**Six-axis industrial robot arm, 20 kg payload**

**Why**
- Machine builders fit arms like this into their own loading, handling and polishing cells. They want one that bolts down, plugs in and can be kept running by their fitters at the end customer's site.
- It is a middle-priced product: cheaper than a precision arm, but not at the cost of reliability.
- Volume: 1,000 a year.

**Performance**
- 20 kg at a reach of 1,895 mm, from the base axis to the tool face.
- At least 100°/s on each of the first three axes and 200°/s on each of the last three.
- At least ±140° about the base and ±100° of wrist bend.
- Repeatability ±0.1 mm to ISO 9283, fully loaded.

**Fit**
- Builders' plinths have four M16 anchors on a 350 mm square.
- The base, with its connectors, stays within 450 x 600 mm.
- At most 300 kg, for the hoists that builders have.
- The separate control cabinet supplies 220 V three-phase, 6 kW at most. Its cables end in two heavy-duty plugs of size 10B.
- Threaded points on both arm sections for the builder's hoses and valves.

**Safety and surroundings**
- Dry indoor shops, behind an interlocked fence; IP40.
- No axis may drop when power fails.
- If control fails at teaching speed, the first three axes are stopped mechanically at both ends of travel, without damage.

**Service**
- Axis positions survive with the cabinet off. Whatever keeps them is serviced with the robot plugged in and its connection box shut.
- Cables are guarded along the arm. A damaged loom is changed on site without taking a joint apart.

# The design

**What the load asks of each joint**

I estimate 28 kg for the upper arm, 36 kg for the elbow with its drives, 13 kg for the forearm and 6 kg for the wrist. Stretched out level with 20 kg at the flange:

- Shoulder (J2): (28×0.37 + 36×0.81 + 13×1.36 + 6×1.60 + 20×1.725) × 9.81 = about 990 N m.
- Elbow (J3): (36×0.08 + 13×0.63 + 6×0.87 + 20×0.99) × 9.81 = about 354 N m.
- Base (J1): no gravity load, but about 165 kg m² to turn.

**Layout**

1. **A plain serial arm.** The links are 170 mm out, 730 mm up, 100 mm offset and 990 mm forward, so the reach is 170 + 730 + √(990² + 100²) = 1,895 mm. A parallel linkage could keep the elbow's motor and reducer (16 kg) at the shoulder. That saves 16×0.73×9.81 = 115 N m of 990, but adds links and bearings and narrows the elbow's range. A 1,078 N m reducer covers the estimated 990 without it.

2. **Cables up the middle of J1.** A loop round the turret flange, 300 mm across, would have to take up 5.4 rad × 0.15 m = 0.8 m of loom, where it can snag. So the J1 reducer is hollow and its motor stands 115 mm off the axis, driving through 23 and 92 teeth. The loom is clamped in the base and again in a tower on the turret. Its upright 380 mm share 155° of twist, or 408° per metre.

3. **Wrist motors in the wrist.** Two 1.5 kg motors at the elbow would take only about 23 N m off J3. They would need concentric shafts and bevel gears, whose play goes straight to the tool. J5's motor therefore lies in the fork and J6's inside the wrist body.

4. **A belt at J5.** A motor in line with the J5 reducer would reach 78 + 108 = 186 mm from the centreline. Set back 145 mm and joined by a 9 mm toothed belt, it lies across the fork, and the belt fits under a cover that ends at 106 mm.

**Drives: need, reducer, motor**

Motor torques are rated values through the gearing, before losses. They hold up to 2,000 rpm at J1 and J2 and 3,000 rpm at the rest, and fall above that. At J2's full speed 3 kW still give about 10.1×121 = 1,220 N m.

| Axis | Need | Reducer | Motor | Speed |
|---|---|---|---|---|
| J1 | 980 N m reaches full speed in 0.32 s | 980 | 14.3×147 = 2,102 | 110°/s at 2,695 rpm |
| J2 | 990 | 1,078 | 14.3×121 = 1,730 | 140°/s at 2,823 rpm |
| J3 | 354 | 412 | 4.8×121 = 581 | 134°/s at 2,702 rpm |
| J4 | (20×0.145 + 6×0.025)×9.81 = 30 | 76 | 2.4×80 = 192 | 273°/s at 3,640 rpm |
| J5 | 30 | 63 | 1.27×100 = 127 | 240°/s at 4,000 rpm |
| J6 | 20, load 100 mm off axis | 25 | 1.27×50 = 64 | 375°/s at 3,125 rpm |

J1 to J3 have cycloidal reducers, which bring their own main bearings. J4 to J6 have lighter strain wave units with crossed roller bearings. Every motor has a spring-applied brake and an absolute encoder.

**Structure**

5. **Iron up to the elbow, aluminium beyond.** The base is grey iron; the turret and upper arm are ductile iron. An aluminium upper arm would save about 60 N m at J2 but flex some 2.4 times as much for the same section. Elbow housing, forearm and wrist body are A356, since their weight loads J2 at a lever of 0.8 m or more.

6. **A cored box for the upper arm.** It is 144 mm wide at the waist with 9 mm walls. J2's peak torque of 2,695 N m, over a section modulus of roughly 107,000 mm³, gives about 25 N/mm², so stiffness governs. The conduit runs inside.

7. **A tube for the forearm.** At its 80 mm neck, with an 8 mm wall, the bending stress at rest is about 4 N/mm².

8. **Stops where a runaway does most harm.** Urethane buffers catch J1 at ±160°, J2 at 142.5° forward and 67.5° back, and J3 at 77° down and 97° up. At the reducers' peak torque they take 2,450/0.179 = 13.7 kN at J1, 2,695/0.143 = 18.8 kN at J2 and 1,029/0.119 = 8.6 kN at J3. A cast heel, hardened dowels or shear sleeves carry the blow, and the screws only keep the blocks from tipping. J3's block has a buffer on both faces; without the rear one, only the controller would limit J3 upward. A lug cast on the elbow meets it and bears about 50 N/mm² at its root. This ends J3's travel at 95° up: for 110° the lug would stand some 25 mm across the lower edge of the rear lid.

**Cables and stored positions**

9. **Two looms.** One runs from the base to a panel under the elbow cover; the wrist has its own, plugged in there. Through J1 and J4 the wires lie loose and greased in steel sleeves, which keep reducer grease off them. A split entry on the tower closes round the J1 and J2 motor cables, so their plugs need not come off.

10. **The cell outside the box.** A lithium cell keeps the encoders' turn counts. It sits under its own cover on the box wall and is changed with the box shut.

**Making 1,000 a year**

- Links: sand castings, milled at the fits. The volume pays for patterns and core boxes, and closed cored shapes would not leave a die. Draft is mostly 1.5°, with 3 mm of stock on milled faces.
- Gears of J1 and J4: 42CrMo4, hobbed to size and induction-hardened. The teeth are not ground, so each tooth is cut 0.08 mm thin to allow for distortion.
- Sleeves, trunnion and tool flange: C45, turned. J4 collar: 6061, turned.
- Stop blocks: C45, milled. Box lid and J6 plate: 6061, milled.
- Brackets and plates: laser-cut sheet, bent where needed.
- Covers: ABS, injection moulded, 3 mm walls.
- Bought: motors, reducers, belt and pulleys, bearings, seals, buffers, clamps and connectors.

**Assembly**

1. Press the sleeve into the base. Build the J1 reducer, centre gear and J1 stop into the turret, then screw the turret down from inside the base.
2. Add the J1 motor, tower, J2 reducer, J2 motor and the stops of J2.
3. Hang the upper arm on J2, screwed from inside its open hub.
4. Build the elbow on the bench with both drives and screw it to the arm.
5. Add collar, sleeve and forearm, then wrist body, J5 reducer, trunnion and J5 motor, then J6 and the tool flange.
6. Lay both looms with box, tower, elbow and fork open. Close the floor plate and covers last.

**Check against the brief**

- Payload and reach: 1,895 mm met; 20 kg not shown. J2 has only 8% in hand at rest, on estimated masses that must first be worked out from the model. For long tools the wrist sets the limit: J5 reaches its 63 N m with the load centred (63 − 30)/(20×9.81) = 0.17 m beyond the flange.
- Speeds: met; the slowest are 110°/s at J1 and 240°/s at J5.
- Turning range: met, ±155° at the base and ±115° at the wrist.
- Repeatability: to be tested. J1's gears leave (0.16/92 + 0.10/36)/36.75 × 1,895 = 0.23 mm of play at the tool, 0.12 mm each way. ±0.1 mm can hold only for poses approached from one side, as ISO 9283 measures it. Nothing presses J1 to one flank, so its gears must be ground like the reducers', 0.02 mm thin, and their centres held to 0.05 mm so that they don't bind: (0.04/92 + 0.04/36)/36.75 × 1,895 = 0.08 mm.
- Anchors: met, four 18 mm holes on a 350 mm square.
- Base size: met, 408 x 539 mm over the sockets.
- Mass: met. The specified mass is 230 kg and the estimates above, with 166 kg for base and turret, add up to 249 kg; both stay under 300 kg.
- Supply: 220 V met; 6 kW to be tested. The motors add up to 9 kW, so they must not all draw full power together: the controller has to keep the total, losses included, within 6 kW, which may slow the fastest cycles.
- Cabinet plugs: met, two size 10B sockets.
- Threaded points: met on the upper arm, M8 pairs. The forearm section has M8 threads only at its rear, the elbow housing; whether the part that turns with J4 needs some must be asked of the buyer.
- IP40: to be tested.
- No drop on power failure: met, a brake on every axis; J2's holds 16×121 = 1,936 N m against 990, those of J3 to J6 at least 2.7 times their need.
- Mechanical stops: to be tested. J1, J2 and J3 meet a buffer at both ends, sized for the reducers' peak torque and an overrun at teaching speed; J3's 8.6 kN is less than half of what the same buffer takes at J2. The motors can exceed this: at 2.4 times rated torque J2 gives 4,152 N m, or 29 kN at its stop. The servo channels must cap the current even when control fails, or the stops must grow. A full-speed crash crushes the buffer, and the stop is then renewed.
- Stored positions: met if the cell is changed in time, with the cabinet on; six counters draw 60 µA each with it off, so an AA cell of about 2.4 Ah lasts 2.4/(6×0.00006) = 6,700 h, or nine months.
- Guarded cables: met along the arm by conduit, castings and covers. On the turret the sheathed cables of the J1 and J2 motors run in the open. Loom change on site: to be tested bolted down, when the floor plate can't come off and the loom must pass the box's 112 x 76 mm window.
- Middle price: not costed.
- Reliability: not shown. The lives of reducers, belt and twisting loom must be worked out for a duty the buyer has yet to give.

**Other weak spots**

- J4's bearing allows a tilting moment of 580 N m. Full peak torque at J2 and J3 would put an estimated 700 to 750 N m on it, so under full load the controller must limit its ramps to keep this moment below 580 N m. On a power failure it can't: J3's brake passes 8×121 = 968 N m, near the peak of 1,029, so that moment must be worked out and, if too high, the bearing enlarged.
- The tool flange has eight M5 threads on a 60 mm circle. This is not an ISO 9409-1 pattern, so standard tools need an adapter plate.

design.py (build123d, millimetres) builds the pieces and their assembly, and ends with product, the parts list, where each made piece names the folder of its shop programs. Its other words: bodies: what moves as one, the first standing still; joins: how the copies of a body hold; joints: a tree, each at 0 in the pose drawn; couples: gears, screws, belts and cables; order: each copy with the way it comes from, and how far; show: about six seconds of the product at work; stands: false if it is held, hung or bolted down; mounted: what a wall, door or bench holds; carries: the load of its use; yearly: how many are made in a year; spec: the ratings, loads, sizes and flows of such a product; drives: what moves each axis; tools: tool points with their payload; harnesses: wires and cables with their ends, holds and runs, cut to length. Part 1 of 5:

FILE: design.py
"""Six-axis industrial robot arm, 20 kg payload, 1,895 mm reach."""

import math
from functools import cache
from typing import NamedTuple

from build123d import *


# ---------------------------------------------------------------- axes
SHOULDER_OUT, SHOULDER_UP = 170, 495
ARM_LENGTH = 730
ROLL_UP = 100  # J4 above J3
FOREARM_LENGTH = 845  # J3 to the wrist centre
FLANGE_OUT = 145  # wrist centre to the tool face
PAYLOAD = 20  # kg

# Base and turret are drawn about the foot of J1, the upper arm about J2, the elbow about J3, forearm and wrist about the wrist centre.
FLOOR = Location()
SHOULDER = Pos(SHOULDER_OUT, 0, SHOULDER_UP)
ELBOW = SHOULDER * Pos(0, 0, ARM_LENGTH)
WRIST = ELBOW * Pos(FOREARM_LENGTH, 0, ROLL_UP)

# ---------------------------------------------------------------- shop sizes
DRAFT = 1.5
SLOPE = math.tan(math.radians(DRAFT))
STOCK = 3  # on cast faces that are machined
LEAD_IN = 0.8  # chamfer at the mouth of a seat
SLIP = 0.04  # a spigot is so much smaller than its bore
DOWEL_SLIP = 0.03  # the piece that comes off its dowels is reamed with the stock oversize reamer
GROOVE_W, GROOVE_H = 2.7, 1.6  # for an O-ring with a cord of 2
CORNER_CORD, CORNER_GROOVE = 1, 1.4  # an O-ring at the root of a short spigot, and the chamfer that squeezes it by 18%
FLOAT = 0.5  # axial room of the bearing that does not locate
COVER_WALL, NOTCH_R = 3, 4.6

# ---------------------------------------------------------------- base
ANCHOR_PITCH, ANCHOR_HOLE = 350, 18  # for M16 anchors
FOOT, FOOT_R, FOOT_H, FOOT_OUT = 92, 36, 30, 204
SOLE, SOLE_LOW, SOLE_H = 372, 8, 19
BELL = [(185, SOLE_H - 1), (175, 27), (166, 39), (151, 71), (137, 122), (131, 172)]  # radius, height
BASE_TOP, BASE_SEAT_R, BASE_SEAT_TOP = 180, 100, 194
BELL_ROOM = [(150, 0), (147, 40), (134, 71), (120, 122), (117, 162)]
BOX_BACK, BOX_HALF, BOX_SHOULDER, BOX_TOP, BOX_WALL, BOX_FLOOR = -286, 79, 143, 158, 13, 26
RIB_FACE, RIB_T, RIB_IN = -164, 18, 38  # two ribs in the box for the harness clamp and the earth screws
POST_BACK, POST_FRONT, POST_HALF, POST_TOP = -250, -150, 26, 234

# ---------------------------------------------------------------- turret
TURRET_FACE, TURRET_TOP = 250, 333
TURRET_FLANGE_R, TURRET_RIM, DRUM_R, DRUM_FOOT = 150, 262, 133, 270
DECK_FRONT = 42  # the top is milled flat behind this
J1_CENTRES, J1_MOTOR_ANGLE = 115, 112.5
MOTOR_PAD = [(-131, 0), (-127, 150, 12), (-16, 194, 12), (44, 76, 10), (46, 0)]
CHEEK_R, CHEEK_FRONT, CHEEK_BACK = 125, -30, 8
J2_MOTOR_FACE, J2_BOSS_R = 22, 92
SKIRT = [(48, 303, 8), (240, 338, 50), (296, 392, 60), (312, 436, 14), (230, 470, 8), (120, 560, 8), (52, 510, 30)]
SKIRT_FRONT, SKIRT_BACK = -16, 24
NECK_X, NECK_LEAN = 90, 37  # where the skirt stands on the drum, and its lean toward J2
NECK_FRONT, NECK_BACK = -54, 58  # the skirt swells to these at its root
NECK = [(NECK_FRONT, -80), (NECK_BACK, -80), (NECK_BACK, 22, 30), (SKIRT_BACK, 78, 20), (SKIRT_BACK, 260), (SKIRT_FRONT, 260), (SKIRT_FRONT, 56, 20), (NECK_FRONT, 8, 30)]  # y, height along the lean
NECK_ROOM, NECK_ROOM_SIDES = [(62, 296), (90, 296), (100, 330, 20), (128, 356, 8), (72, 392, 8)], (-10, 22)  # cored from the gear room, which makes the neck a closed box
ZERO_LUG_X, ZERO_LUG_HALF = -162, 12  # over the stop post
FIN, FIN_BACK = [(-17, 115), (17, 115), (8, 165, 5), (-8, 165, 5)], -18  # zero lug of J2, over its axis
LIFT_X, LIFT_Y, LIFT_Z, LIFT_D = 70, 180, 272, 17  # transport bosses

# ---------------------------------------------------------------- upper arm
LOW_HUB_R, LOW_HUB_FACE, LOW_CUP_R, LOW_CUP_FLOOR = 100, -90, 92, -115
TOP_HUB_R, TOP_HUB_FACE, TOP_CUP_R, TOP_CUP_FLOOR = 82, -106, 74, -124
WAIST_R = 3900
BOW_R, BOW_Z, BOW_Y = 960, 340, -248  # the outer face is an arc with its crest here
# height, half width of the outer flat, depth of the shoulder, inner edge of the side, inner face
ARM_ROWS = [(-110, 90, 4, -122, -93), (-6, 88, 5, -124, -94), (98, 62, 17, -130, -97), (202, 50, 25, -156, -118), (306, 46, 26, -177, -139),
            (410, 45, 26, -183, -146), (514, 45, 25, -177, -139), (618, 48, 19, -165, -123), (722, 66, 5, -156, -112), (826, 72, 4, -150, -110)]
ARM_WALL, ARM_PAD_T = 9, 22
TIE_PADS = [(151, -250), (582, -233)]  # height, face
TIE_W, TIE_H, TIE_WAIST, TIE_BLEND = 76, 56, 14, 3
PEG_OUT, PEG_D, PEG_END, PEG_L, PEG_ROOT_D = 143, 30, -48, 41, 42  # meets the J2 buffers
ARM_LUG = [(74, -24), (120, -15, 4), (120, 15, 4), (74, 24)]  # zero lug of J3

# ---------------------------------------------------------------- elbow
BARREL_R = 100
ELBOW_SEAT, ELBOW_NEAR, ELBOW_FAR = -56, -50, 100
ELBOW_BACK, ELBOW_FRONT, ELBOW_TOP = -5, 187, 233
ELBOW_CHIN = [(60, -59), (ELBOW_FRONT, 3, 20)]
ROLL_R, ROLL_SEAT = 80, 236
ROLL_TAIL = [(ROLL_R, -58, 10), (46, -120), (0, -120)]  # radius, place behind the seat: the barrel runs out behind the gear room
INLET_X, INLET_Z, INLET_R, INLET_FACE = 47, 173, 48, -60
ELBOW_PADS, ELBOW_PAD_W, ELBOW_PAD_TOP = (50, 122), 26, 243
ELBOW_LUG_IN, ELBOW_LUG_OUT, ELBOW_LUG_LOW, ELBOW_LUG_HIGH, ELBOW_LUG_END = 103, 120, -16, 24, -100
ELBOW_LUG_WEB = [(60, 60), (66, 78), (100, 58, 40), (ELBOW_LUG_OUT, ELBOW_LUG_HIGH - 2), (90, 20)]  # from the lug up along the barrel
J3_UP_STOP = 97
UP_LUG = [(-62, -66), (-62, -138, 5), (-86, -138, 5), (-86, -90, 5), (-74, -64)]  # x and z from J3 when the lug meets its buffer; draft takes 2 off the face by there
FRONT_RIB_W, FRONT_RIB_L, FRONT_RIB_H, FRONT_RIB_LEAN, FRONT_RIB_Z = 30, 58, 11, 15, 196  # over the J4 barrel

# ---------------------------------------------------------------- forearm and wrist
ROOT = -549
DOME = [(ROLL_R, ROOT + 10), (72, ROOT + 25), (56, ROOT + 37)]  # radius, place
# place, half width, half height
TUBE_ROWS = [(-545, 55, 55), (-510, 53, 53), (-475, 51, 51), (-440, 48.5, 48.5), (-405, 46, 46), (-370, 44, 44), (-335, 41.5, 41.5), (-300, 40, 40),
             (-265, 44, 42), (-230, 60, 49), (-195, 76, 57), (-160, 80, 60)]
TUBE_WALL = 8
OVAL_BACK, OVAL_BACK_R, OVAL_FRONT_R = -162, 64, 75
FORK_HALF, GAP_HALF, GAP_BACK, RIM = 85, 55, -96, 13
BODY_BACK, BODY_FRONT, BODY_HALF, BODY_HIGH, BODY_R = -62, 75, 52, 58, 40
J6_PLATE_T = 12
TOOL_D, TOOL_BACK = 84, 104
OVAL = [(OVAL_BACK, 0, OVAL_BACK_R), (0, 0, OVAL_FRONT_R)]


# ================================================================ planes and patterns
def polar(radius, angle, x=0, y=0):
    return x + radius * math.cos(math.radians(angle)), y + radius * math.sin(math.radians(angle))


def ring(circle, count, start=0):
    """Points spread evenly on a circle of that diameter."""
    return tuple(polar(circle / 2, start + 360 * k / count) for k in range(count))


def grid(wide, high):
    return tuple((x * wide / 2, y * high / 2) for x, y in ((-1, -1), (1, -1), (1, 1), (-1, 1)))


def pair(apart):
    return (-apart / 2, 0), (apart / 2, 0)


CENTRE = ((0, 0),)


def facing(way, x=0, y=0, z=0):
    """The plane through a point whose normal points that way, as "-Y"."""
    normal = [float(way[0] + "1") * (way[1] == axis) for axis in "XYZ"]
    return Plane((x, y, z), (0, 1, 0) if way[1] == "X" else (1, 0, 0), normal)


def at(way, x=0, y=0, z=0):
    return facing(way, x, y, z).location


def level(z):
    return Plane.XY.offset(z)


def side(y):
    return Plane.XZ.offset(-y)


def across(x):
    return Plane.YZ.offset(x)


FLIP = Rot(180, 0, 0)

# ================================================================ machined features
# ISO 4762 and ISO 273: pitch, head, key, clearance hole, counterbore
METRIC = {3: (0.5, 5.5, 2.5, 3.4, 6.5), 4: (0.7, 7, 3, 4.5, 8), 5: (0.8, 8.5, 4, 5.5, 9.5), 6: (1, 10, 5, 6.6, 11), 8: (1.25, 13, 6, 9, 14), 10: (1.5, 16, 8, 11, 18), 12: (1.75, 18, 10, 13.5, 20),
          14: (2, 21, 12, 15.5, 23)}
POINT = 0.5 / math.tan(math.radians(70))  # length of a 140 degree drill point, in diameters
TWIST_POINT = 0.5 / math.tan(math.radians(59))  # the same at 118 degrees


class Holes(NamedTuple):
    """Like holes in a face. Its place is in the product's frame, with z out of the metal."""
    place: Location
    points: tuple
    kind: str  # drill, flat (a counterbore or spot face), tap or ream
    d: float
    depth: float
    above: float = 0  # metal that may stand over the face
    fine: float = 0  # pitch, if not coarse
    tip: float = POINT

    @property
    def pitch(self):
        return self.fine or METRIC[self.d][0]

    @property
    def pilot(self):
        """Diameter and depth of the drilled hole."""
        if self.kind == "tap":
            return round(self.d - self.pitch + 0.01, 1), self.depth + 2 * self.pitch
        return (round(self.d - (0.2 if self.d > 6 else 0.1), 1), self.depth + 1.5) if self.kind == "ream" else (self.d, self.depth)

    def cut(self, piece=FLOOR):
        d, depth = self.pilot
        wall = [(self.d / 2, self.above), (self.d / 2, -self.depth)] + [(d / 2, -self.depth), (d / 2, -depth)] * (d < self.d)
        hole = turned([(0, self.above), *wall, (0, -depth - d * self.tip * (self.kind != "flat"))])
        return [piece.inverse() * self.place * Pos(*p) * hole for p in self.points]

    def led_in(self):
        """A single counterbore as a seat with a lead-in."""
        return Seat(self.place * Pos(*self.points[0]), ((self.d, self.depth),))


class Seat(NamedTuple):
    """A stepped bore with a lead-in; steps are (diameter, depth)."""
    place: Location
    steps: tuple
    lead: float = LEAD_IN

    def cut(self, piece=FLOOR):
        mouth = self.steps[0][0] / 2
        wall, top = [(0, 0), (mouth + self.lead, 0)], self.lead
        for d, depth in self.steps:
            wall, top = wall + [(d / 2, -top), (d / 2, -depth)], depth
        return [piece.inverse() * self.place * turned([*wall, (0, -top)])]


class Bolts(NamedTuple):
    """A screwed joint. Its place is on the face that is tapped, with z toward the heads.

    Screws are of class 12.9 and go in with medium threadlocker; those through plastics have a nylon patch instead.
    The reducers' output faces are degreased and go together dry; sealant under the heads keeps the grease in.
    """
    place: Location
    points: tuple
    size: int
    length: int
    grip: float
    sunk: float = 0  # depth of the counterbore

    def tapped(self, through=0):
        pitch = METRIC[self.size][0]
        return Holes(self.place, self.points, "tap", self.size, max(through, self.length - self.grip) + 2 * pitch)

    def clear(self):
        return Holes(self.place * Pos(0, 0, self.grip), self.points, "drill", METRIC[self.size][3], self.grip + 0.5)

    def clear_from_behind(self):
        return Holes(self.place * FLIP, tuple((x, -y) for x, y in self.points), "drill", METRIC[self.size][3], self.grip + 0.5)

    def spot(self):
        return Holes(self.place * Pos(0, 0, self.grip + self.sunk), self.points, "flat", METRIC[self.size][4], self.sunk)

    def heads(self):
        return [self.place * Pos(*p, self.grip) for p in self.points]


class Dowels(NamedTuple):
    """Pins across a joint, each captive between two blind holes. Its place is on the face that they are pressed into, with z out of the metal."""
    place: Location
    points: tuple
    d: int
    length: int

    def tight(self):
        return Holes(self.place, self.points, "ream", self.d, self.length / 2)

    def mating(self):
        return Holes(self.place * FLIP, tuple((x, -y) for x, y in self.points), "ream", self.d + DOWEL_SLIP, self.length / 2 + 1)


def zero_hole(place, depth=6, above=0):
    """For the gauge pin of 6 with which an axis is set to zero."""
    return Holes(place, CENTRE, "ream", 6, depth, above)


def cuts(piece, *features):
    return [body for feature in features for body in feature.cut(piece)]


# ================================================================ bought drives
class Motor(NamedTuple):
    """An AC servo motor with brake and absolute encoder. The flange's face is z = 0, the shaft points up, the sockets to +y or to the rear."""
    name: str
    frame: int
    pilot: int
    pilot_h: int
    circle: int
    screw: int
    flange_t: int
    shaft: int
    shaft_l: int
    key: tuple  # width, length
    ends: tuple  # of stator, brake and encoder, behind the face
    cap: int
    sockets: tuple  # power and encoder, behind the face
    grams: int
    amps: float
    rear: tuple = ()  # power and encoder off the axis, if the sockets stand on the back of the cap

    @property
    def model(self):
        return f"Motor {self.frame}" + "R" * bool(self.rear)

    @property
    def flat(self):
        """From the axis to the flats of the eight-sided frame."""
        return min(self.frame / 2, self.circle / 2 - METRIC[self.screw][1] / 2 - 0.75)

    @property
    def shoulder(self):
        return self.pilot_h + 1

    def bolts(self, place, length):
        return Bolts(place * FLIP, ring(self.circle, 4, 45), self.screw, length, self.flange_t)


MOTOR_130 = Motor("AC servo motor frame 130, 220 V 3 kW, 14.3 N m at 2000 rpm, 3000 rpm at most, with oil seal, 24 V brake of 16 N m and absolute encoder", 130, 110, 6, 145, 8, 14, 22, 45, (6, 28), (116, 166, 214), 86, (98, 194), 11000, 13)
MOTOR_110 = Motor("AC servo motor frame 110, 220 V 1.5 kW, 4.8 N m at 3000 rpm, with oil seal, 24 V brake of 8 N m and absolute encoder", 110, 95, 5, 130, 8, 12, 19, 35, (6, 20), (100, 142, 176), 76, (124, 158), 6800, 6)
MOTOR_80 = Motor("AC servo motor frame 80, 220 V 750 W, 2.4 N m at 3000 rpm, 5000 rpm at most, with oil seal, 24 V brake of 2.5 N m and absolute encoder", 80, 70, 3, 90, 6, 8, 19, 25, (6, 14), (72, 106, 130), 72, (92, 118), 2900, 4)
MOTOR_60 = Motor("AC servo motor frame 60, 220 V 400 W, 1.27 N m at 3000 rpm, 5000 rpm at most, with oil seal, 24 V brake of 1.3 N m and absolute encoder", 60, 50, 3, 70, 5, 7, 14, 25, (5, 12), (56, 81, 108), 58, (66, 88), 1500, 2.6)
MOTOR_60R = MOTOR_60._replace(name=MOTOR_60.name + ", sockets at the rear", rear=(10, -14))
SOCKET_H = 8  # on the motors


class Cycloid(NamedTuple):
    """A two-stage cycloidal reducer. The carrier's face is z = 0 and the unit lies above it."""
    name: str
    case: tuple  # outside, as (radius, z)
    spigot: tuple  # of the carrier: radius, length
    carrier_r: float
    bore: float
    pins: int
    pin_circle: float
    discs: tuple  # from, to
    length: float  # of the carrier
    cranks: int
    journal: float
    cam: float
    module: float
    sun: int
    planet: int
    planet_z: tuple
    seal: tuple  # between carrier and case: shaft, outside, width
    grams: int

    @property
    def crank_r(self):
        return self.module * (self.sun + self.planet) / 2

    @property
    def ratio(self):
        """Turns of the sun gear against the case for one turn of the carrier."""
        return 1 + self.pins * self.planet / self.sun

    @property
    def ball_rows(self):
        return self.discs[0] - 7, self.discs[1] + 7


PIN_D, THROW, MAIN_BALL, MAIN_BALLS = 5, 1.1, 9, 24
RV_100C = Cycloid("cycloidal reducer, hollow, size 100C, 36.75 to 1, 980 N m, with oil seal", ((124.5, 10), (124.5, 62), (104, 62), (104, 67.5)), (84, 8), 88, 60, 52, 184, (24.5, 48), 68, 3, 22, 36, 1.5, 48, 33, (69, 79), (176, 182, 2.5), 19500)
RV_110E = Cycloid("cycloidal reducer size 110E, 121 to 1, 1078 N m, with input gear and oil seal", ((90, 7), (90, 53), (122, 53), (122, 65), (91, 65), (91, 78.5)), (82, 14), 75, 42, 40, 158, (28.5, 52), 77, 3, 20, 32, 1.25, 15, 45, (3, 12), (164, 172, 5), 17400)
RV_40E = Cycloid("cycloidal reducer size 40E, 121 to 1, 412 N m, with input gear and oil seal", ((76, 7), (76, 33), (95, 33), (95, 48), (100, 48), (100, 55), (72, 55), (72, 66.5)), (69, 12), 56, 36, 40, 120, (25.5, 46), 66, 2, 17, 28, 1.25, 14, 42, (3, 11), (138, 146, 5), 9300)


class StrainWave(NamedTuple):
    """A strain wave unit with its own crossed roller bearing. The output face is z = 0 and the unit lies above it."""
    name: str
    housing: tuple  # outside, as (radius, z)
    output: tuple  # radius, length
    cup: tuple  # radius, end
    generator: tuple  # section of the input shaft with its cam
    hole: float  # radius through output and housing
    ratio: int
    grams: int


WAVE_32 = StrainWave("LHT-32-50 strain wave reducer with a through shaft of bore 36, 50 to 1, 76 N m, its bearing for a tilting moment of 580", ((57.5, 5), (57.5, 14), (73.5, 14), (73.5, 25), (57.5, 25), (57.5, 57.5)), (48.5, 20), (41, 51),
                     ((18, 1), (22, 1), (22, 38), (39.6, 38), (39.6, 50), (22, 50), (22, 58), (27, 58), (27, 64.5), (18, 64.5)), 22.3, 50, 4100)
WAVE_25 = StrainWave("strain wave reducer, shaft unit 25, 80 to 1, 63 N m", ((43, 10), (43, 24), (53.5, 24), (53.5, 32), (38, 32), (38, 34)), (32, 18), (31, 30),
                     ((0, 12), (10, 12), (10, 21), (29.6, 21), (29.6, 29.5), (10, 29.5), (10, 35), (7, 35), (7, 49), (0, 49)), 10.3, 80, 1500)
WAVE_20 = StrainWave("strain wave reducer, unit 20, 50 to 1, 25 N m, keyed bore 14", ((36, 4), (36, 29), (46.5, 29), (46.5, 41), (28, 41), (28, 44.5)), (27, 16), (25.5, 38),
                     ((7, 27), (13, 27), (13, 28), (24.1, 28), (24.1, 37), (13, 37), (13, 49), (7, 49)), 13.3, 50, 980)

# ================================================================ base and J1
J1_SEAT_Z, BASE_CEILING = 188, 164
GALLERY_D, GALLERY_Z = 80, 182  # for the grease, under the carrier
J1_UNIT = Pos(0, 0, J1_SEAT_Z)
J1_MOTOR = Pos(*polar(J1_CENTRES, J1_MOTOR_ANGLE), TURRET_TOP) * Rot(0, 0, J1_MOTOR_ANGLE + 180) * FLIP
J1_SLEEVE_D, J1_SLEEVE_BORE, J1_SLEEVE_TOP = 50, 43, 331
J1_MODULE, J1_PINION_TEETH, J1_WHEEL_TEETH = 2, 23, 92
GEAR_BEARING = (65, 85, 10)  # 6813
GEAR_LOW, GEAR_HIGH, GEAR_BORE = 256, 308, 54  # the centre gear's shoulders
SUN_TOP, WHEEL_LOW, WHEEL_TOP = 268, 288, 304
WHEEL_BORE, WHEEL_COLLAR, WHEEL_KEY = 70, 5, (5, 12)  # the J1 gear's seat on the centre gear
J1_SEAL = (J1_SLEEVE_D, 72, 8)
J1_SEAL_Z = 327
CARRIER_BOLT_ANGLES = (40, 60, 80, 160, 180, 200, 280, 300, 320)  # between the cranks

BASE_SEAT = Seat(at("+Z", 0, 0, BASE_SEAT_TOP), ((2 * RV_100C.spigot[0], BASE_SEAT_TOP - J1_SEAT_Z), (GALLERY_D, BASE_SEAT_TOP - GALLERY_Z), (J1_SLEEVE_D, 34)))
BASE_PORT = Holes(Rot(0, 0, 30) * at("+Y", 0, 130.5, 167) * Rot(-8, 0, 0), CENTRE, "tap", 10, 10, above=2, fine=1)  # grease goes in here and out at the deck
BASE_PASSAGE = Holes(BASE_PORT.place, CENTRE, "drill", 9, 98, tip=TWIST_POINT)  # it rises into the gallery between the carrier screws
ANCHORS = Holes(at("+Z", 0, 0, FOOT_H - 2), grid(ANCHOR_PITCH, ANCHOR_PITCH), "drill", ANCHOR_HOLE, FOOT_H + STOCK)
ANCHOR_SPOTS = Holes(at("+Z", 0, 0, FOOT_H), ANCHORS.points, "flat", 34, 2)
J1_CARRIER_BOLTS = Bolts(J1_UNIT * FLIP, tuple(polar(66, a) for a in CARRIER_BOLT_ANGLES), 12, 40, J1_SEAT_Z - BASE_CEILING, BASE_CEILING - BELL_ROOM[-1][1])
J1_CASE_BOLTS = Bolts(at("-Z", 0, 0, TURRET_FACE), ring(233, 16, 11.25), 10, 65, 52)
J1_MOTOR_BOLTS = MOTOR_130.bolts(J1_MOTOR, 30)
J1_CASE_SEAT = Seat(at("-Z", 0, 0, TURRET_FACE), ((208, 6), (196, 57), (GEAR_BEARING[1], GEAR_HIGH + GEAR_BEARING[2] + FLOAT - TURRET_FACE), (78, 69), (J1_SEAL[1], J1_SEAL_Z - TURRET_FACE), (56, 84)))
J1_MOTOR_SEAT = Seat(J1_MOTOR * FLIP, ((MOTOR_130.pilot, 7), (56, 58)))
J1_PORTS = Holes(at("+Z", 0, 0, TURRET_TOP + 5), ((54, -74), (54, 74)), "tap", 10, 34, above=2, fine=1)
J1_ZERO_HOLES = [zero_hole(at("+Z", ZERO_LUG_X, 0, POST_TOP), 10), zero_hole(at("-Z", ZERO_LUG_X, 0, TURRET_FACE), 18)]

FLOOR_PLATE_D, FLOOR_PLATE_T = 330, 2
FLOOR_PLATE_BOLTS = Bolts(at("-Z", 0, 0, SOLE_LOW), ring(316, 8, 22.5), 4, 10, FLOOR_PLATE_T)

LID_T, LID_W, LID_H, LID_POCKET = 22, 144, 104, (116, 74, 16)
LID = at("-X", BOX_BACK, 0, 88)
LID_BOLTS = Bolts(LID, grid(130, 88), 5, 30, LID_T)
BOX_WINDOW = (112, 76)
SOCKET_PITCH, SOCKET_CUT, SOCKET_HOLES = 76, (35, 62), (32, 83)  # heavy-duty housing, size 10B
SOCKETS = [LID * Pos(x, y, LID_T) for x, y in pair(SOCKET_PITCH)]
SOCKET_BOLTS = Bolts(LID * Pos(0, 0, LID_T), tuple((x + u, v) for x, _ in pair(SOCKET_PITCH) for u, v in grid(*SOCKET_HOLES)), 4, 12, 4)
BOARD_W, BOARD_H, BOARD_T, BOARD_LIFT = 38, 68, 1.6, 5
BOARD_HOLES, CELL_X = ((13, 28), (13, -28)), -8.5
BOX_SIDE = Pos(0, -BOX_HALF, SOLE_LOW) * Rot(89, 0, 0)
BATTERY = Pos(-236, 0) * Rot(0, 0, 180) * BOX_SIDE * Pos(0, 74)  # outside the box's far wall, so that the cell is changed with the box shut
BATTERY_COVER_W, BATTERY_COVER_L, BATTERY_COVER_H = 76, 100, 44
BATTERY_COVER_EARS = [(0, 43.5, 90), (0, -43.5, 270)]
BATTERY_COVER_BOLTS = Bolts(BATTERY, tuple(e[:2] for e in BATTERY_COVER_EARS), 4, 10, COVER_WALL)
BATTERY_LEAD_HOLE = Holes(BATTERY, ((21, 0),), "drill", 18, BOX_WALL + 3)
BOARD_BOLTS = Bolts(BATTERY * Pos(-13, 0), BOARD_HOLES, 3, 12, BOARD_LIFT + BOARD_T)
BOARD = BOARD_BOLTS.place * Pos(0, 0, BOARD_LIFT)
RATING_W, RATING_H, RATING_T = 84, 70, 1
RATING = Pos(-226, 0) * BOX_SIDE * Pos(0, 73)


class Clamp(NamedTuple):
    """A two-part clamp whose screws draw the upper half down on the lower one. The bore runs along y."""
    bore: float
    pitch: float
    wide: float
    high: float
    long: float
    screw: int


CONDUIT_BORE, CONDUIT_CLAMP = 29, Clamp(38.7, 74, 86, 48, 18, 6)
HARNESS_BORE, HARNESS_CLAMP_T = 17, 10
HARNESS_CLAMP = at("-X", RIB_FACE, 0, 56)  # low in the box, so that the loom rises the whole height of J1
BASE_CLAMP_BOLTS = Bolts(HARNESS_CLAMP, pair(96), 5, 12, 4)
LOCK_WASHER = (5.3, 10, 0.6)  # DIN 6798, pressed flat
EARTH_BOLTS = [Bolts(at("-X", RIB_FACE, y, 110), CENTRE, 5, 10, LOCK_WASHER[2] + 0.8) for y in (-48, 48)]  # over the ring terminals of earth and screens

# ================================================================ J2 and upper arm
RECESS = 5  # the carriers stand so deep in the arm
J2_UNIT = SHOULDER * at("+Y", 0, LOW_HUB_FACE - RECESS)
J2_MOTOR = SHOULDER * at("-Y", 0, J2_MOTOR_FACE) * Rot(0, 0, 180)
J2_CASE_SEAT = Seat(SHOULDER * at("-Y", 0, CHEEK_FRONT), ((182, 14), (170, 18), (44, 47)))
J2_MOTOR_SEAT = Seat(J2_MOTOR * FLIP, ((MOTOR_130.pilot, 7),))
J2_CASE_BOLTS = Bolts(J2_CASE_SEAT.place, ring(222, 12), 10, 25, 7, 5)
J2_MOTOR_BOLTS = MOTOR_130.bolts(J2_MOTOR, 30)
J2_PORT = Holes(J2_MOTOR * FLIP, ((0, 77),), "tap", 10, 37, fine=1)
J2_CARRIER_SEAT = Seat(SHOULDER * at("+Y", 0, LOW_HUB_FACE), ((2 * RV_110E.spigot[0], RECESS),))
J2_CARRIER_BOLTS = Bolts(J2_UNIT * FLIP, tuple(polar(62, a) for a in CARRIER_BOLT_ANGLES), 12, 35, 18, 2)
J2_CARRIER_DOWEL = Dowels(J2_UNIT, (polar(72, 27),), 10, 16)  # a diamond pin: the spigot centres the arm, and the pin only sets its angle
J2_ZERO_HOLES = [zero_hole(SHOULDER * at(way, 0, y, PEG_OUT), FIN_BACK - CHEEK_FRONT + 2) for way, y in (("-Y", CHEEK_FRONT), ("+Y", PEG_END))]  # through the fin into the peg
LOW_PORT = Holes(J2_UNIT, CENTRE, "tap", 10, 23, fine=1)

CLAMP_LEDGES = [(108, -208), (647, -185)]  # height, inside face
ARM_CLAMPS = [SHOULDER * at("+Y", 0, y, z) for z, y in CLAMP_LEDGES]
ARM_CLAMP_BOLTS = [Bolts(place * FLIP, pair(CONDUIT_CLAMP.pitch), 6, 45, ARM_WALL, 6) for place in ARM_CLAMPS]
TIE_HOLES = [Holes(SHOULDER * at("-Y", 0, y, z), pair(50), "tap", 8, 12) for z, y in TIE_PADS]
LIFT_HOLES = [Holes(at(way, 0, y, LIFT_Z), pair(2 * LIFT_X), "tap", 8, 16) for way, y in (("-Y", -LIFT_Y), ("+Y", LIFT_Y))]

BRACKET_X, BRACKET_Y, BRACKET_UP, BRACKET_R, BRACKET_T, BRACKET_FOOT = -24, -48, 57, 50, 4, 40
BRACKET = Pos(BRACKET_X, BRACKET_Y, TURRET_TOP)
BRACKET_BOLTS = Bolts(BRACKET * Pos(0, -27), pair(64), 6, 16, BRACKET_T)
FITTING_D, FITTING_T, FITTING_L, FITTING_CIRCLE = 90, 5, 32, 78
FITTINGS = [BRACKET * at("-Y", 0, -BRACKET_T, BRACKET_UP), ELBOW * at("-Y", INLET_X, INLET_FACE, INLET_Z)]
FITTING_BOLTS = [Bolts(place, ring(FITTING_CIRCLE, 4), 4, length, FITTING_T) for place, length in zip(FITTINGS, (10, 12))]
INLET_D, BRACKET_HOLE = 52, 34

# The cable tower shuts the top of J1. Its clamp grips the loom on the axis, high enough for 380 of it to share the twist, and the loom branches only above the clamp.
TOWER = Pos(-11, -6, TURRET_TOP)
TOWER_W, TOWER_WALL, TOWER_R, TOWER_H, TOWER_PLATE_T = 80, 3, 6, 205, 4
TOWER_TUBE = TOWER * Pos(0, 0, TOWER_PLATE_T)
TOWER_LID = TOWER_TUBE * Pos(0, 0, TOWER_H)
TOWER_RODS = Bolts(TOWER, grid(66, 66)[1::2], 6, 230, TOWER_H + 2 * TOWER_PLATE_T + 10)  # tie rods in two corners, with nuts on the lid
GROMMET_BORE, GROMMET_HOLE, GROMMET_D, GROMMET_LIP = 30, 36, 42, 2  # the elbow's plugs pass it
TOWER_OUTLET = Holes(BRACKET * at("-Y", 0, GROMMET_LIP, BRACKET_UP), CENTRE, "flat", GROMMET_HOLE, TOWER_WALL + 1)
TOWER_COVER = TOWER_TUBE * at("-X", -TOWER_W / 2, 0, 112)  # over the window through which the loom is laid and clamped
TOWER_COVER_W, TOWER_COVER_L, TOWER_COVER_H = TOWER_W - 2 * TOWER_R, 180, 24
TOWER_COVER_EARS = [(0, TOWER_COVER_L / 2 - 6.5, 90), (0, 6.5 - TOWER_COVER_L / 2, 270)]
TOWER_COVER_BOLTS = Bolts(TOWER_COVER, tuple(e[:2] for e in TOWER_COVER_EARS), 4, 8, COVER_WALL)
TOWER_WINDOW = (-23, -74, 30, 74, 8)
LOOM_CLAMP = Clamp(HARNESS_BORE, 32, 44, 52, 16, 5)
LOOM_CLAMP_BOLTS = Bolts(at("-X", LOOM_CLAMP.high / 2, 0, 478), pair(LOOM_CLAMP.pitch), LOOM_CLAMP.screw, 55, LOOM_CLAMP.high)  # into the far wall
LOOM_CLAMP_HOLES = LOOM_CLAMP_BOLTS.tapped()._replace(place=LOOM_CLAMP_BOLTS.place * Pos(0, 0, -TOWER_WALL) * FLIP)
POWER_CABLE_D, ENCODER_CABLE_D, FINE_CABLE_D = 10.5, 4.4, 3
ENTRY = Pos(0, 0, TOWER_LID.position.Z + TOWER_PLATE_T)  # a split frame closes round the motor cables of J1 and J2, whose plugs pass the lid's window
ENTRY_W, ENTRY_L, ENTRY_H, ENTRY_WINDOW = 50, 62, 14, (38, 44, 10)
ENTRY_BORES = {"J1 power": (-15, POWER_CABLE_D), "J1 encoder": (-4, ENCODER_CABLE_D), "J2 encoder": (4, ENCODER_CABLE_D), "J2 power": (15, POWER_CABLE_D)}  # place, cable
ENTRY_BOLTS = Bolts(ENTRY, grid(34, 52), 4, 20, ENTRY_H)

# ================================================================ stops
# The buffers are met beyond the controller's limits: J1 at 160 degrees each way, J2 forward at 142.5 and backward at 67.5, J3 downward at 77 and upward at 97.
# The controller brakes each axis before them. They hold the drives' peak torques and an overrun at teaching speed; a crash at full speed crushes the buffer, and the stop is then renewed.
# The blow goes into a cast heel, hardened dowels or shear sleeves, and the screws keep the blocks from tipping.
STOP_L, STOP_W, STOP_H = 44, 30, 58
BUFFER_W, BUFFER_H, BUFFER_T = 30, 34, 14
BUFFER_LAYERS = {"foot": (0, 2), "pad": (2, 12), "cap": (12, BUFFER_T)}
J2_HARD_STOP, J2_BACK_STOP, J3_STOP_FACE = 142.5, 67.5, -120
J2_STOP = SHOULDER * at("-Y", 0, CHEEK_FRONT) * Rot(0, 0, 180 - J2_HARD_STOP) * Pos(-PEG_D / 2 - BUFFER_T - STOP_L / 2, -PEG_OUT)
J3_STOP = ELBOW * at("+Y", -28, J3_STOP_FACE, -119)
STOP_BOLTS = [Bolts(place, ((-12, 0), (6, 0)), 8, 65, 52, STOP_H - 52) for place in (J2_STOP, J3_STOP)]
STOP_DOWELS = [Dowels(place, ((-3, -8), (-3, 8)), 8, 20) for place in (J2_STOP, J3_STOP)]
J3_STOP_PILOTS = Holes(J3_STOP, STOP_DOWELS[1].points, "drill", STOP_DOWELS[1].tight().pilot[0], ARM_PAD_T)  # right through the arm's wall, where a blind end would leave a foil
HEEL, HEEL_H, HEEL_PLAY = [(-19, -17, 3), (-19, 19, 3), (-60, 40), (-100, 40), (-30, -17, 8)], 24, 0.05  # a rib from the turret's neck that backs the block of J2
J1_STOP_IN, J1_STOP_L, J1_STOP_W, J1_STOP_H = 126, 70, 40, 47
J1_STOP_ROOT = [(0, 14, 30), (-6, 42, 2), (16, 42, 2), (22, J1_STOP_W / 2, 12)]  # it follows the reducer's case
J1_STOP = at("-Z", J1_STOP_IN, 0, TURRET_FACE)
J1_STOP_BOLTS = Bolts(J1_STOP, ((9, -9), (9, 9)), 8, 45, 36, J1_STOP_H - 36)
J1_STOP_DOWELS = Dowels(J1_STOP, ((7, -31), (7, 31)), 12, 24)
# The back stop of J2 stands on the reducer's flange, on shear sleeves round four of the case screws, which take the blow along their circle
BACK_STOP_H, BACK_STOP_FACE, SHEAR_SLEEVE = 46, PEG_D / 2 + BUFFER_T, (*METRIC[10][3:], 10)
BACK_STOP = J2_CASE_BOLTS.spot().place * Rot(0, 0, 90 + J2_BACK_STOP)
BACK_STOP_R, BACK_STOP_W = 108, 32  # its bow over the screws
BACK_STOP_NOSE = [(104, BACK_STOP_FACE), (161, BACK_STOP_FACE, 2), (161, 48, 6), (80, 92)]
BACK_STOP_RELIEF, BACK_STOP_RELIEF_W, BACK_STOP_RELIEF_H = J2_CASE_BOLTS.spot().place * Pos(-155, 0), 50, 6  # where the nose passes the cable tower
BACK_STOP_BOLTS = Bolts(J2_CASE_SEAT.place, J2_CASE_BOLTS.points[4:8], 10, 65, 47, 11)
SLEEVE_PLAY = (0.5, 0.5, 0, 0.5)  # the sleeve under the nose locates the block; the others have room for the scatter of the reducer's holes
BACK_STOP_SEATS = [Holes(J2_CASE_BOLTS.spot().place * FLIP, ((x, -y),), "flat", SHEAR_SLEEVE[1] + play, SHEAR_SLEEVE[2] / 2 + 1) for (x, y), play in zip(BACK_STOP_BOLTS.points, SLEEVE_PLAY)]
J2_SHORT_BOLTS = J2_CASE_BOLTS._replace(points=tuple(p for p in J2_CASE_BOLTS.points if p not in BACK_STOP_BOLTS.points))
BUFFERS = [*(place * at("+X", STOP_L / 2, 0, STOP_H - BUFFER_H / 2) for place in (J2_STOP, J3_STOP)),
           *(J1_STOP * at(way, J1_STOP_L - BUFFER_W / 2 - 2, y, J1_STOP_H - BUFFER_H / 2) for way, y in (("-Y", -J1_STOP_W / 2), ("+Y", J1_STOP_W / 2))),
           BACK_STOP * at("-Y", BACK_STOP_NOSE[1][0] - BUFFER_W / 2 - 2, BACK_STOP_FACE, BACK_STOP_H - BUFFER_H / 2),
           J3_STOP * at("-X", -STOP_L / 2, 0, STOP_H - BUFFER_H / 2)]
BUFFER_BOLTS = [Bolts(place, pair(17), 5, 10, 4, BUFFER_T - 4) for place in BUFFERS]  # on the steel foot; the heads let the pad close by half

# ================================================================ J3, elbow and J4
J3_UNIT = ELBOW * at("+Y", 0, TOP_HUB_FACE - RECESS)
J3_MOTOR_FACE = -22
J3_MOTOR = ELBOW * at("-Y", 0, J3_MOTOR_FACE) * Rot(0, 0, -90)
J3_CARRIER_SEAT = Seat(ELBOW * at("+Y", 0, TOP_HUB_FACE), ((2 * RV_40E.spigot[0], RECESS),))
J3_CARRIER_BOLTS = Bolts(J3_UNIT * FLIP, tuple(polar(44, a) for a in (59, 90, 121, 239, 270, 301)), 14, 25, 11, 2)  # their friction bears the reducer's shock torque of 2060 N m
J3_CARRIER_DOWEL = J2_CARRIER_DOWEL._replace(place=J3_UNIT, points=(polar(55, 40),))
TOP_PORT = Holes(J3_UNIT, CENTRE, "tap", 10, 16, fine=1)
ARM_LUG_HOLE = Holes(ELBOW * at("+X", ARM_LUG[1][0], -115), CENTRE, "tap", 6, 10)
J3_ZERO_HOLES = [zero_hole(ELBOW * at(way, 112, y, 9), depth) for way, y, depth in (("+Y", TOP_HUB_FACE, 26), ("-Y", ELBOW_LUG_END, 10))]  # through the arm's lug into the elbow's
J3_CASE_SEAT = Seat(ELBOW * at("-Y", 0, ELBOW_SEAT), ((144, 12), (120, 15), (40, 30)))
J3_CASE_BOLTS = Bolts(J3_CASE_SEAT.place, ring(175, 16, 11.25), 6, 30, 15, 7)
ELBOW_FIXING = [Holes(J3_CASE_SEAT.place, ring(175, 16)[:3], "drill", d, depth, STOCK, tip=TWIST_POINT)
                for d, depth in ((METRIC[6][3], J3_MOTOR_FACE + 2 * STOCK - ELBOW_SEAT), (16, 7))]  # under the reducer's flange, for the bolts of the milling fixture
J3_MOTOR_SEAT = Seat(J3_MOTOR * FLIP, ((MOTOR_110.pilot, 6),))
J3_PORT = Holes(ELBOW * at("-X", -BARREL_R - 1, -34.5), CENTRE, "tap", 10, 10, above=2, fine=1)  # grease goes in here and out in the arm's cup
J3_PASSAGE = Holes(J3_PORT.place, CENTRE, "drill", 9, 84)
J3_MOTOR_SPOT = 152
J3_MOTOR_BOLTS = MOTOR_110.bolts(J3_MOTOR, 25)
ELBOW_WALL, ELBOW_RIM = 8, 12
ELBOW_PAD_HOLES = Holes(ELBOW * at("+Z", 0, 0, ELBOW_PAD_TOP), tuple((x, y) for x in ELBOW_PADS for y in (-10, 42)), "tap", 8, 10)
ELBOW_LUG_HOLE = Holes(ELBOW * at("+X", ELBOW_LUG_OUT, -90), CENTRE, "tap", 6, 9)
ROLL_ZERO_HOLE = Holes(ELBOW * at("-Y", ELBOW_FRONT + 22, -ROLL_R - 3, ROLL_UP - 28), CENTRE, "tap", 6, 10)

ROLL = ELBOW * at("+X", 0, 0, ROLL_UP)  # z runs along J4
J4_MOTOR_FACE, J4_MOTOR_OFF = 142, (30, 72)
J4_OUTPUT, COLLAR_BACK, COLLAR_FRONT = ROLL_SEAT + 25, ROLL_SEAT + 2, FOREARM_LENGTH + ROOT
J4_UNIT = ROLL * Pos(0, 0, J4_OUTPUT) * FLIP
J4_MOTOR = ROLL * Pos(*J4_MOTOR_OFF, J4_MOTOR_FACE) * Rot(0, 0, 180)
J4_MODULE, J4_PINION_TEETH, J4_WHEEL_TEETH, J4_WHEEL_W, J4_HUB = 1.5, 40, 64, 12, 39
J4_WHEEL = J4_UNIT * Pos(0, 0, WAVE_32.generator[-1][1])
J4_SLEEVE_D, J4_SLEEVE_BORE, J4_SLEEVE_BACK, J4_SLEEVE_COLLAR = 30, 24, 137, (34, 4)
J4_SEAL, J4_SEAL_X = (J4_SLEEVE_D, 47, 7), 145
J4_GLAND = 58  # recess in the collar for the O-ring that keeps grease off the output face
J4_SEAT = Seat(ROLL * Pos(0, 0, ROLL_SEAT), ((115, 34), (104, 84), (J4_SEAL[1], ROLL_SEAT - J4_SEAL_X), (36, 99)), CORNER_GROOVE)
J4_MOTOR_SEAT = Seat(J4_MOTOR * FLIP, ((MOTOR_80.pilot, 37.5),), CORNER_GROOVE)
J4_MOTOR_BOLTS = MOTOR_80.bolts(J4_MOTOR, 16)  # the hole nearest J4 opens into the gear room, and its screw takes thread sealant
J4_PORT = Holes(ELBOW * at("+X", ELBOW_FRONT - 1, 52, 194), CENTRE, "tap", 10, 11, fine=1)
J4_OUTLET = Holes(ELBOW * at("+Y", 165, ELBOW_FAR, 62), CENTRE, "tap", 10, 10, fine=1)  # old grease leaves here, outside the cover
J4_PASSAGE = Holes(J4_OUTLET.place, CENTRE, "drill", 9, 72)  # from the bottom of the gear room
J4_CASE_CIRCLE = 132
J4_CASE_BOLTS = Bolts(J4_SEAT.place, ring(J4_CASE_CIRCLE, 12), 5, 20, 11)
J4_FIXING = Holes(J4_SEAT.place, tuple(polar(J4_CASE_CIRCLE / 2, a) for a in (19, 107)), "drill", METRIC[8][3], J4_SEAT.steps[-1][1])  # outside the O-ring, for the bolts of the milling fixture
J4_WHEEL_BOLTS = Bolts(J4_WHEEL, ring(45, 6), 4, 40, 35, J4_HUB - 35)
J4_OUTPUT_BOLTS = Bolts(ROLL * Pos(0, 0, J4_OUTPUT), ring(72, 12), 5, 25, 17, COLLAR_FRONT - J4_OUTPUT - 17)
ROOT_BOLTS = Bolts(ROLL * Pos(0, 0, COLLAR_FRONT), ring(124, 6, 30), 8, 35, 17, 24)
ROOT_DOWELS = Dowels(ROOT_BOLTS.place, ring(124, 2), 8, 20)
COLLAR_FIXING = Holes(ROOT_BOLTS.place, ring(124, 2, 60), "drill", METRIC[6][3], COLLAR_FRONT - J4_OUTPUT + 5)  # for the bolts of the milling fixture
J4_ZERO_HOLES = [zero_hole(ELBOW * at("+Y", x, ROLL_R, ROLL_UP)) for x in (ROLL_SEAT - 20, ROLL_SEAT + 35)]

MOTOR_COVER, MOTOR_COVER_H = ELBOW * at("+Y", 0, ELBOW_FAR), 88
MOTOR_COVER_HUMP = (134, 14, 110)  # over the motor: width, corner radius, height
MOTOR_COVER_NOSE = [(70, 60), (144, -34, 20), (144, -98, 20), (0, -98)]  # y points down
# place, and the way that the notch opens
MOTOR_COVER_EARS = [*[(*polar(91, a), a) for a in (110, 160, 205, 260)], (90, -91, 270), (137, -56, 0)]
MOTOR_COVER_BOLTS = Bolts(MOTOR_COVER, tuple(e[:2] for e in MOTOR_COVER_EARS), 4, 10, COVER_WALL)
REAR_LID, REAR_LID_H = ELBOW * at("-X", ELBOW_BACK), 12
REAR_LID_SHAPE = [(-49, -106, 12), (99, -106, 12), (99, -230, 43), (-49, -230, 27)]  # y points down
REAR_LID_EARS = [(-42.5, -130, 180), (-42.5, -188, 180), (92.5, -130, 0), (92.5, -174, 0)]
REAR_LID_BOLTS = Bolts(REAR_LID, tuple(e[:2] for e in REAR_LID_EARS), 4, 10, COVER_WALL)
REAR_WINDOW = [(-34, 114, 14), (86, 114, 14), (86, 222, 28), (-34, 222, 16)]

# ================================================================ J5 and J6
POCKET_FLOOR = 68  # of both cheeks
BELT_PITCH, BELT_TEETH, BELT_W, BELT_PLANE, PULLEY_TEETH, BELT_CENTRES = 5, 85, 9, -91, (24, 30), 144.92  # HTD 5M
PULLEY_FACE, PULLEY_FLANGE, PULLEY_RECESS = 11, 1.5, 4
J5_OUTPUT = -44
J5_UNIT = WRIST * at("-Y", 0, J5_OUTPUT)
J5_MOTOR = WRIST * at("-Y", -BELT_CENTRES, -POCKET_FLOOR) * Rot(0, 0, 90)
MOTOR_PLATE, MOTOR_PLATE_T, SLOT_TRAVEL = WRIST * at("-Y", -BELT_CENTRES, -POCKET_FLOOR), 6, 4
MOTOR_PLATE_SHAPE = [(-36, -30, 5), (-27, -47, 5), (36, -47, 5), (36, 47, 5), (-27, 47, 5), (-36, 30, 5)]
PLATE_BOLTS = Bolts(MOTOR_PLATE * Pos(4, 0), grid(40, 79), 5, 16, MOTOR_PLATE_T)
J5_MOTOR_BOLTS = MOTOR_60.bolts(J5_MOTOR, 12)
FORK_WINDOW = (-196, -33, -110, 33, 7)
J5_SEAT = Seat(WRIST * at("-Y", 0, -POCKET_FLOOR), ((86, POCKET_FLOOR - GAP_HALF + 1),))
J5_CASE_BOLTS = Bolts(J5_SEAT.place, ring(96, 8, 22.5), 5, 16, 8)
BODY_ROOM = (-32, 42, 44)  # near wall, far wall, half height
J5_OUTPUT_SEAT = Seat(WRIST * at("-Y", 0, -BODY_HALF), ((2 * WAVE_25.output[0], BODY_HALF + J5_OUTPUT),))
J5_OUTPUT_BOLTS = Bolts(J5_UNIT * FLIP, ring(42, 8, 22.5), 6, 16, 6, 6)
FORK_BEARING = (75, 95, 10)  # 6815-2RS
FORK_BEARING_SEAT = Seat(WRIST * at("+Y", 0, POCKET_FLOOR), ((FORK_BEARING[1], FORK_BEARING[2] + 2 * FLOAT), (89, POCKET_FLOOR - GAP_HALF + 1)))
RETAINER_D, RETAINER_BORE, RETAINER_T = 118, 90, 3
RETAINER_BOLTS = Bolts(FORK_BEARING_SEAT.place, ring(106, 4, 45), 4, 10, RETAINER_T)
TRUNNION, TRUNNION_PILOT, TRUNNION_BORE = WRIST * at("+Y", 0, BODY_HALF), 56, 48
TRUNNION_PLAY = 0.4  # on its pilot: the bearing centres it before its screws are drawn tight
TRUNNION_SEAT = Seat(TRUNNION, ((TRUNNION_PILOT, 12),))
TRUNNION_BOLTS = Bolts(TRUNNION, ring(65, 6), 4, 20, 12, POCKET_FLOOR - BODY_HALF - 12)
J5_ZERO_HOLES = [zero_hole(WRIST * at("+Y", 56, y, 39), depth) for y, depth in ((FORK_HALF, FORK_HALF - GAP_HALF + 1), (BODY_HALF, 6))]  # under the gasket

FORK_RIMS = [WRIST * at("-Y", 0, -FORK_HALF), WRIST * at("+Y", 0, FORK_HALF)]
GASKET_T, GASKET_SET = 1, 0.8  # free and squeezed
SIDE_COVERS, SIDE_COVER_H = [rim * Pos(0, 0, GASKET_SET) for rim in FORK_RIMS], 20
SIDE_COVER_EARS = [(*polar(r - 6.5, a, x), a) for x, r, angles in ((0, OVAL_FRONT_R, (0, 86, -86)), (OVAL_BACK, OVAL_BACK_R, (180, 102, -102))) for a in angles]
SIDE_COVER_BOLTS = [Bolts(place, tuple(e[:2] for e in SIDE_COVER_EARS), 4, 10, GASKET_SET + COVER_WALL) for place in FORK_RIMS]

J6_PLATE = WRIST * at("+X", BODY_FRONT)
J6_MOTOR = J6_PLATE * Rot(0, 0, -90)
J6_OUTPUT = BODY_FRONT + J6_PLATE_T + 41
J6_UNIT = WRIST * at("+X", J6_OUTPUT) * FLIP
J6_PLATE_BOLTS = Bolts(J6_PLATE, tuple((x, y) for y in (-51.5, 51.5) for x in (-30, 0, 30)), 5, 14, 6, J6_PLATE_T - 6)
J6_PLATE_DOWELS = Dowels(J6_PLATE, grid(30, 103)[::2], 5, 12)
J6_PLATE_SEAT = Seat(J6_PLATE * Pos(0, 0, J6_PLATE_T), ((56, 4), (MOTOR_60.pilot, J6_PLATE_T + 1)), CORNER_GROOVE)
J6_MOTOR_SEAT = Seat(J6_PLATE * FLIP, ((MOTOR_60.pilot, MOTOR_60.pilot_h),), CORNER_GROOVE)
J6_MOTOR_BOLTS = MOTOR_60.bolts(J6_MOTOR, 16)
J6_CASE_BOLTS = Bolts(J6_PLATE_SEAT.place, ring(84, 12), 3, 20, 12)
TOOL = WRIST * at("+X", FLANGE_OUT)
TOOL_BOLTS = Bolts(WRIST * at("+X", J6_OUTPUT), ring(32, 8), 5, 14, 7, FLANGE_OUT - J6_OUTPUT - 7)
TOOL_HOLES = Holes(TOOL, ring(60, 8), "tap", 5, 9)
TOOL_CENTRE = 10
J6_ZERO_HOLES = [zero_hole(WRIST * at("+Y", x, y), depth) for x, y, depth in ((BODY_FRONT + J6_PLATE_T / 2, BODY_HALF, 4.5), (FLANGE_OUT - 8, TOOL_D / 2, 5.5))]  # that in the flange also clocks the tool

CLIP_BORES, CLIP_WALL, CLIP_ARM, CLIP_LEGS, CLIP_W = {"inlet": 13, "wrist": 8, "J6": 5.5, "trunnion": 5}, 2.3, 14, 1.6, 12
CLIP_RIB_FACE, CLIP_RIB_T, CLIP_RIB_END, CLIP_RIB_TOP = 56, 10, -4, 126  # under the inlet, for the clip that takes the conduit's pull
CLIPS = {"inlet": ELBOW * at("-X", CLIP_RIB_FACE, CLIP_RIB_END - CLIP_W / 2, CLIP_RIB_TOP - CLIP_W / 2) * Rot(0, 0, 160),
         "wrist": ELBOW * at("+Y", 72, J3_MOTOR_FACE + STOCK, 67) * Rot(0, 0, -90),
         "J6": WRIST * at("+Y", -110, POCKET_FLOOR, 42) * Rot(0, 0, 90)}
CLIP_BOLTS = {name: Bolts(place, CENTRE, 5, 10, CLIP_LEGS) for name, place in CLIPS.items()}
CLIP_POST = (5.3, 9, 10)  # a spacer on the trunnion; its clip turns with the wrist and keeps the leads still at the plugs of J6
CLIP_BOLTS["trunnion"] = Bolts(FORK_BEARING_SEAT.place * Pos(*polar(32, 30)), CENTRE, 5, 20, CLIP_POST[2] + CLIP_LEGS)
CLIPS["trunnion"] = CLIP_BOLTS["trunnion"].place * Pos(0, 0, CLIP_POST[2]) * Rot(0, 0, -90)
TIE_BRACKET = WRIST * at("+Y", FORK_WINDOW[0], POCKET_FLOOR)
TIE_T, TIE_HALF, TIE_FOOT, TIE_DROP, TIE_AT, TIE_NOTCH, TIE_LOOP = 2, 12, 13, 22, 13, (6, 7), 9
TIE_BOLTS = Bolts(TIE_BRACKET, ((-7, -7), (-7, 7)), 4, 10, TIE_T)
# Under the elbow cover the sockets for the wrist's harness snap into a panel, and both harnesses are tied to its tongues
PANEL, PANEL_HALF, PANEL_H, PANEL_LIP = ELBOW * at("+Y", 86, ELBOW_FAR, 60), 34, 33, 18  # y points down
PANEL_NOTCH = (-8, -PANEL_H - 3, 16, -21, 3)  # round the boss of a cover screw
PANEL_SOCKETS = [(-14, -11, 26.8, 10), (17, -11, 22.3, 7.3)]  # place and cut-out, for power and signals
TONGUES, TONGUE_END = {"arm": (10, 62), "wrist": (-46, 26)}, 8  # place of the tie: across, and behind the panel
PANEL_BOLTS = Bolts(PANEL * Pos(0, 4.5 - PANEL_H), pair(52), 4, 10, TIE_T)

# Pinions, pulleys and the wave generator of J6 are keyed, and drawn to the shaft's shoulder by an end screw.
WASHER_M6, WASHER_M5 = (6.4, 30, 4), (5.3, 20, 2)
J5_INPUT = WRIST * at("-Y", 0, -POCKET_FLOOR)  # the reducer's shaft ends as the motor's does
WASHERS_M6 = [J1_MOTOR * Pos(0, 0, MOTOR_130.shaft_l + 1), J4_MOTOR * Pos(0, 0, MOTOR_80.shaft_l + 1)]
WASHERS_M5 = [place * Pos(0, 0, MOTOR_60.shaft_l + 1) for place in (J5_MOTOR, J5_INPUT, J6_MOTOR)]
INPUT_WEB = 10
END_BOLTS = {axis: Bolts(place * Pos(0, 0, motor.shaft_l), CENTRE, size, length, 1 + under) for axis, place, motor, size, length, under in (
    ("J1", J1_MOTOR, MOTOR_130, 6, 16, WASHER_M6[2]), ("J2", J2_MOTOR, MOTOR_130, 6, 25, INPUT_WEB), ("J3", J3_MOTOR, MOTOR_110, 5, 25, INPUT_WEB),
    ("J4", J4_MOTOR, MOTOR_80, 6, 16, WASHER_M6[2]), ("J5", J5_MOTOR, MOTOR_60, 5, 12, WASHER_M5[2]), ("J5 input", J5_INPUT, MOTOR_60, 5, 12, WASHER_M5[2]),
    ("J6", J6_MOTOR, MOTOR_60, 5, 12, WASHER_M5[2]))}


# ================================================================ outlines
def chamfered(corners):
    """The corners, with two points in place of each one whose third number is negative."""
    points = []
    for k, c in enumerate(corners):
        if len(c) > 2 and c[2] < 0:
            points += [tuple(c[i] - c[2] * (n[i] - c[i]) / math.dist(c[:2], n[:2]) for i in (0, 1)) for n in (corners[k - 1], corners[(k + 1) % len(corners)])]
        else:
            points.append(c)
    return points


def outline(corners):
    """A polygon; a third number rounds that corner, or chamfers it if it is negative."""
    corners = chamfered(corners)
    turn = sum(a[0] * b[1] - a[1] * b[0] for a, b in zip(corners, [*corners[1:], corners[0]]))
    with BuildSketch() as shape:
        Polygon(*[c[:2] for c in (corners if turn > 0 else corners[::-1])], align=None)
        for x, y, radius in [c for c in corners if len(c) > 2]:
            fillet(shape.vertices().sort_by_distance((x, y, 0))[0], radius)
    return shape.sketch


def rect(x0, y0, x1, y1, radius=0):
    return outline([(x, y, radius) if radius else (x, y) for x, y in ((x0, y0), (x1, y0), (x1, y1), (x0, y1))])


def disc(radius, x=0, y=0):
    with BuildSketch() as shape:
        with Locations((x, y)):
            Circle(radius)
    return shape.sketch


def wrap(circles, inset=0):
    """The outline of a band laid round circles (x, y, radius), listed anticlockwise."""
    ways = [math.degrees(math.atan2(b[1] - a[1], b[0] - a[0]) - math.acos((a[2] - b[2]) / math.dist(a[:2], b[:2]))) for a, b in zip(circles, [*circles[1:], circles[0]])]
    with BuildSketch() as shape:
        with BuildLine():
            for k, (x, y, r) in enumerate(circles):
                u, v, s = circles[k - 1]
                Line(polar(s - inset, ways[k - 1], u, v), polar(r - inset, ways[k - 1], x, y))
                CenterArc((x, y), r - inset, ways[k - 1], (ways[k] - ways[k - 1]) % 360)
        make_face()
    return shape.sketch


def turned(corners, plane=Plane.XY):
    """A body of revolution about the plane's normal, from corners (radius, height)."""
    with BuildPart() as body:
        revolve(Plane.XZ * outline(corners), Axis.Z)
    return plane * body.part


def drafted(sketch, near, far):
    """A body parted at y = 0 that narrows toward both of its faces."""
    with BuildPart() as body:
        extrude(Plane.XZ * sketch, -near, taper=DRAFT)
        with BuildPart(mode=Mode.PRIVATE) as half:
            extrude(Plane.XZ * sketch, far, taper=DRAFT)
        add(half.part.mirror(Plane.XZ))
    return body.part
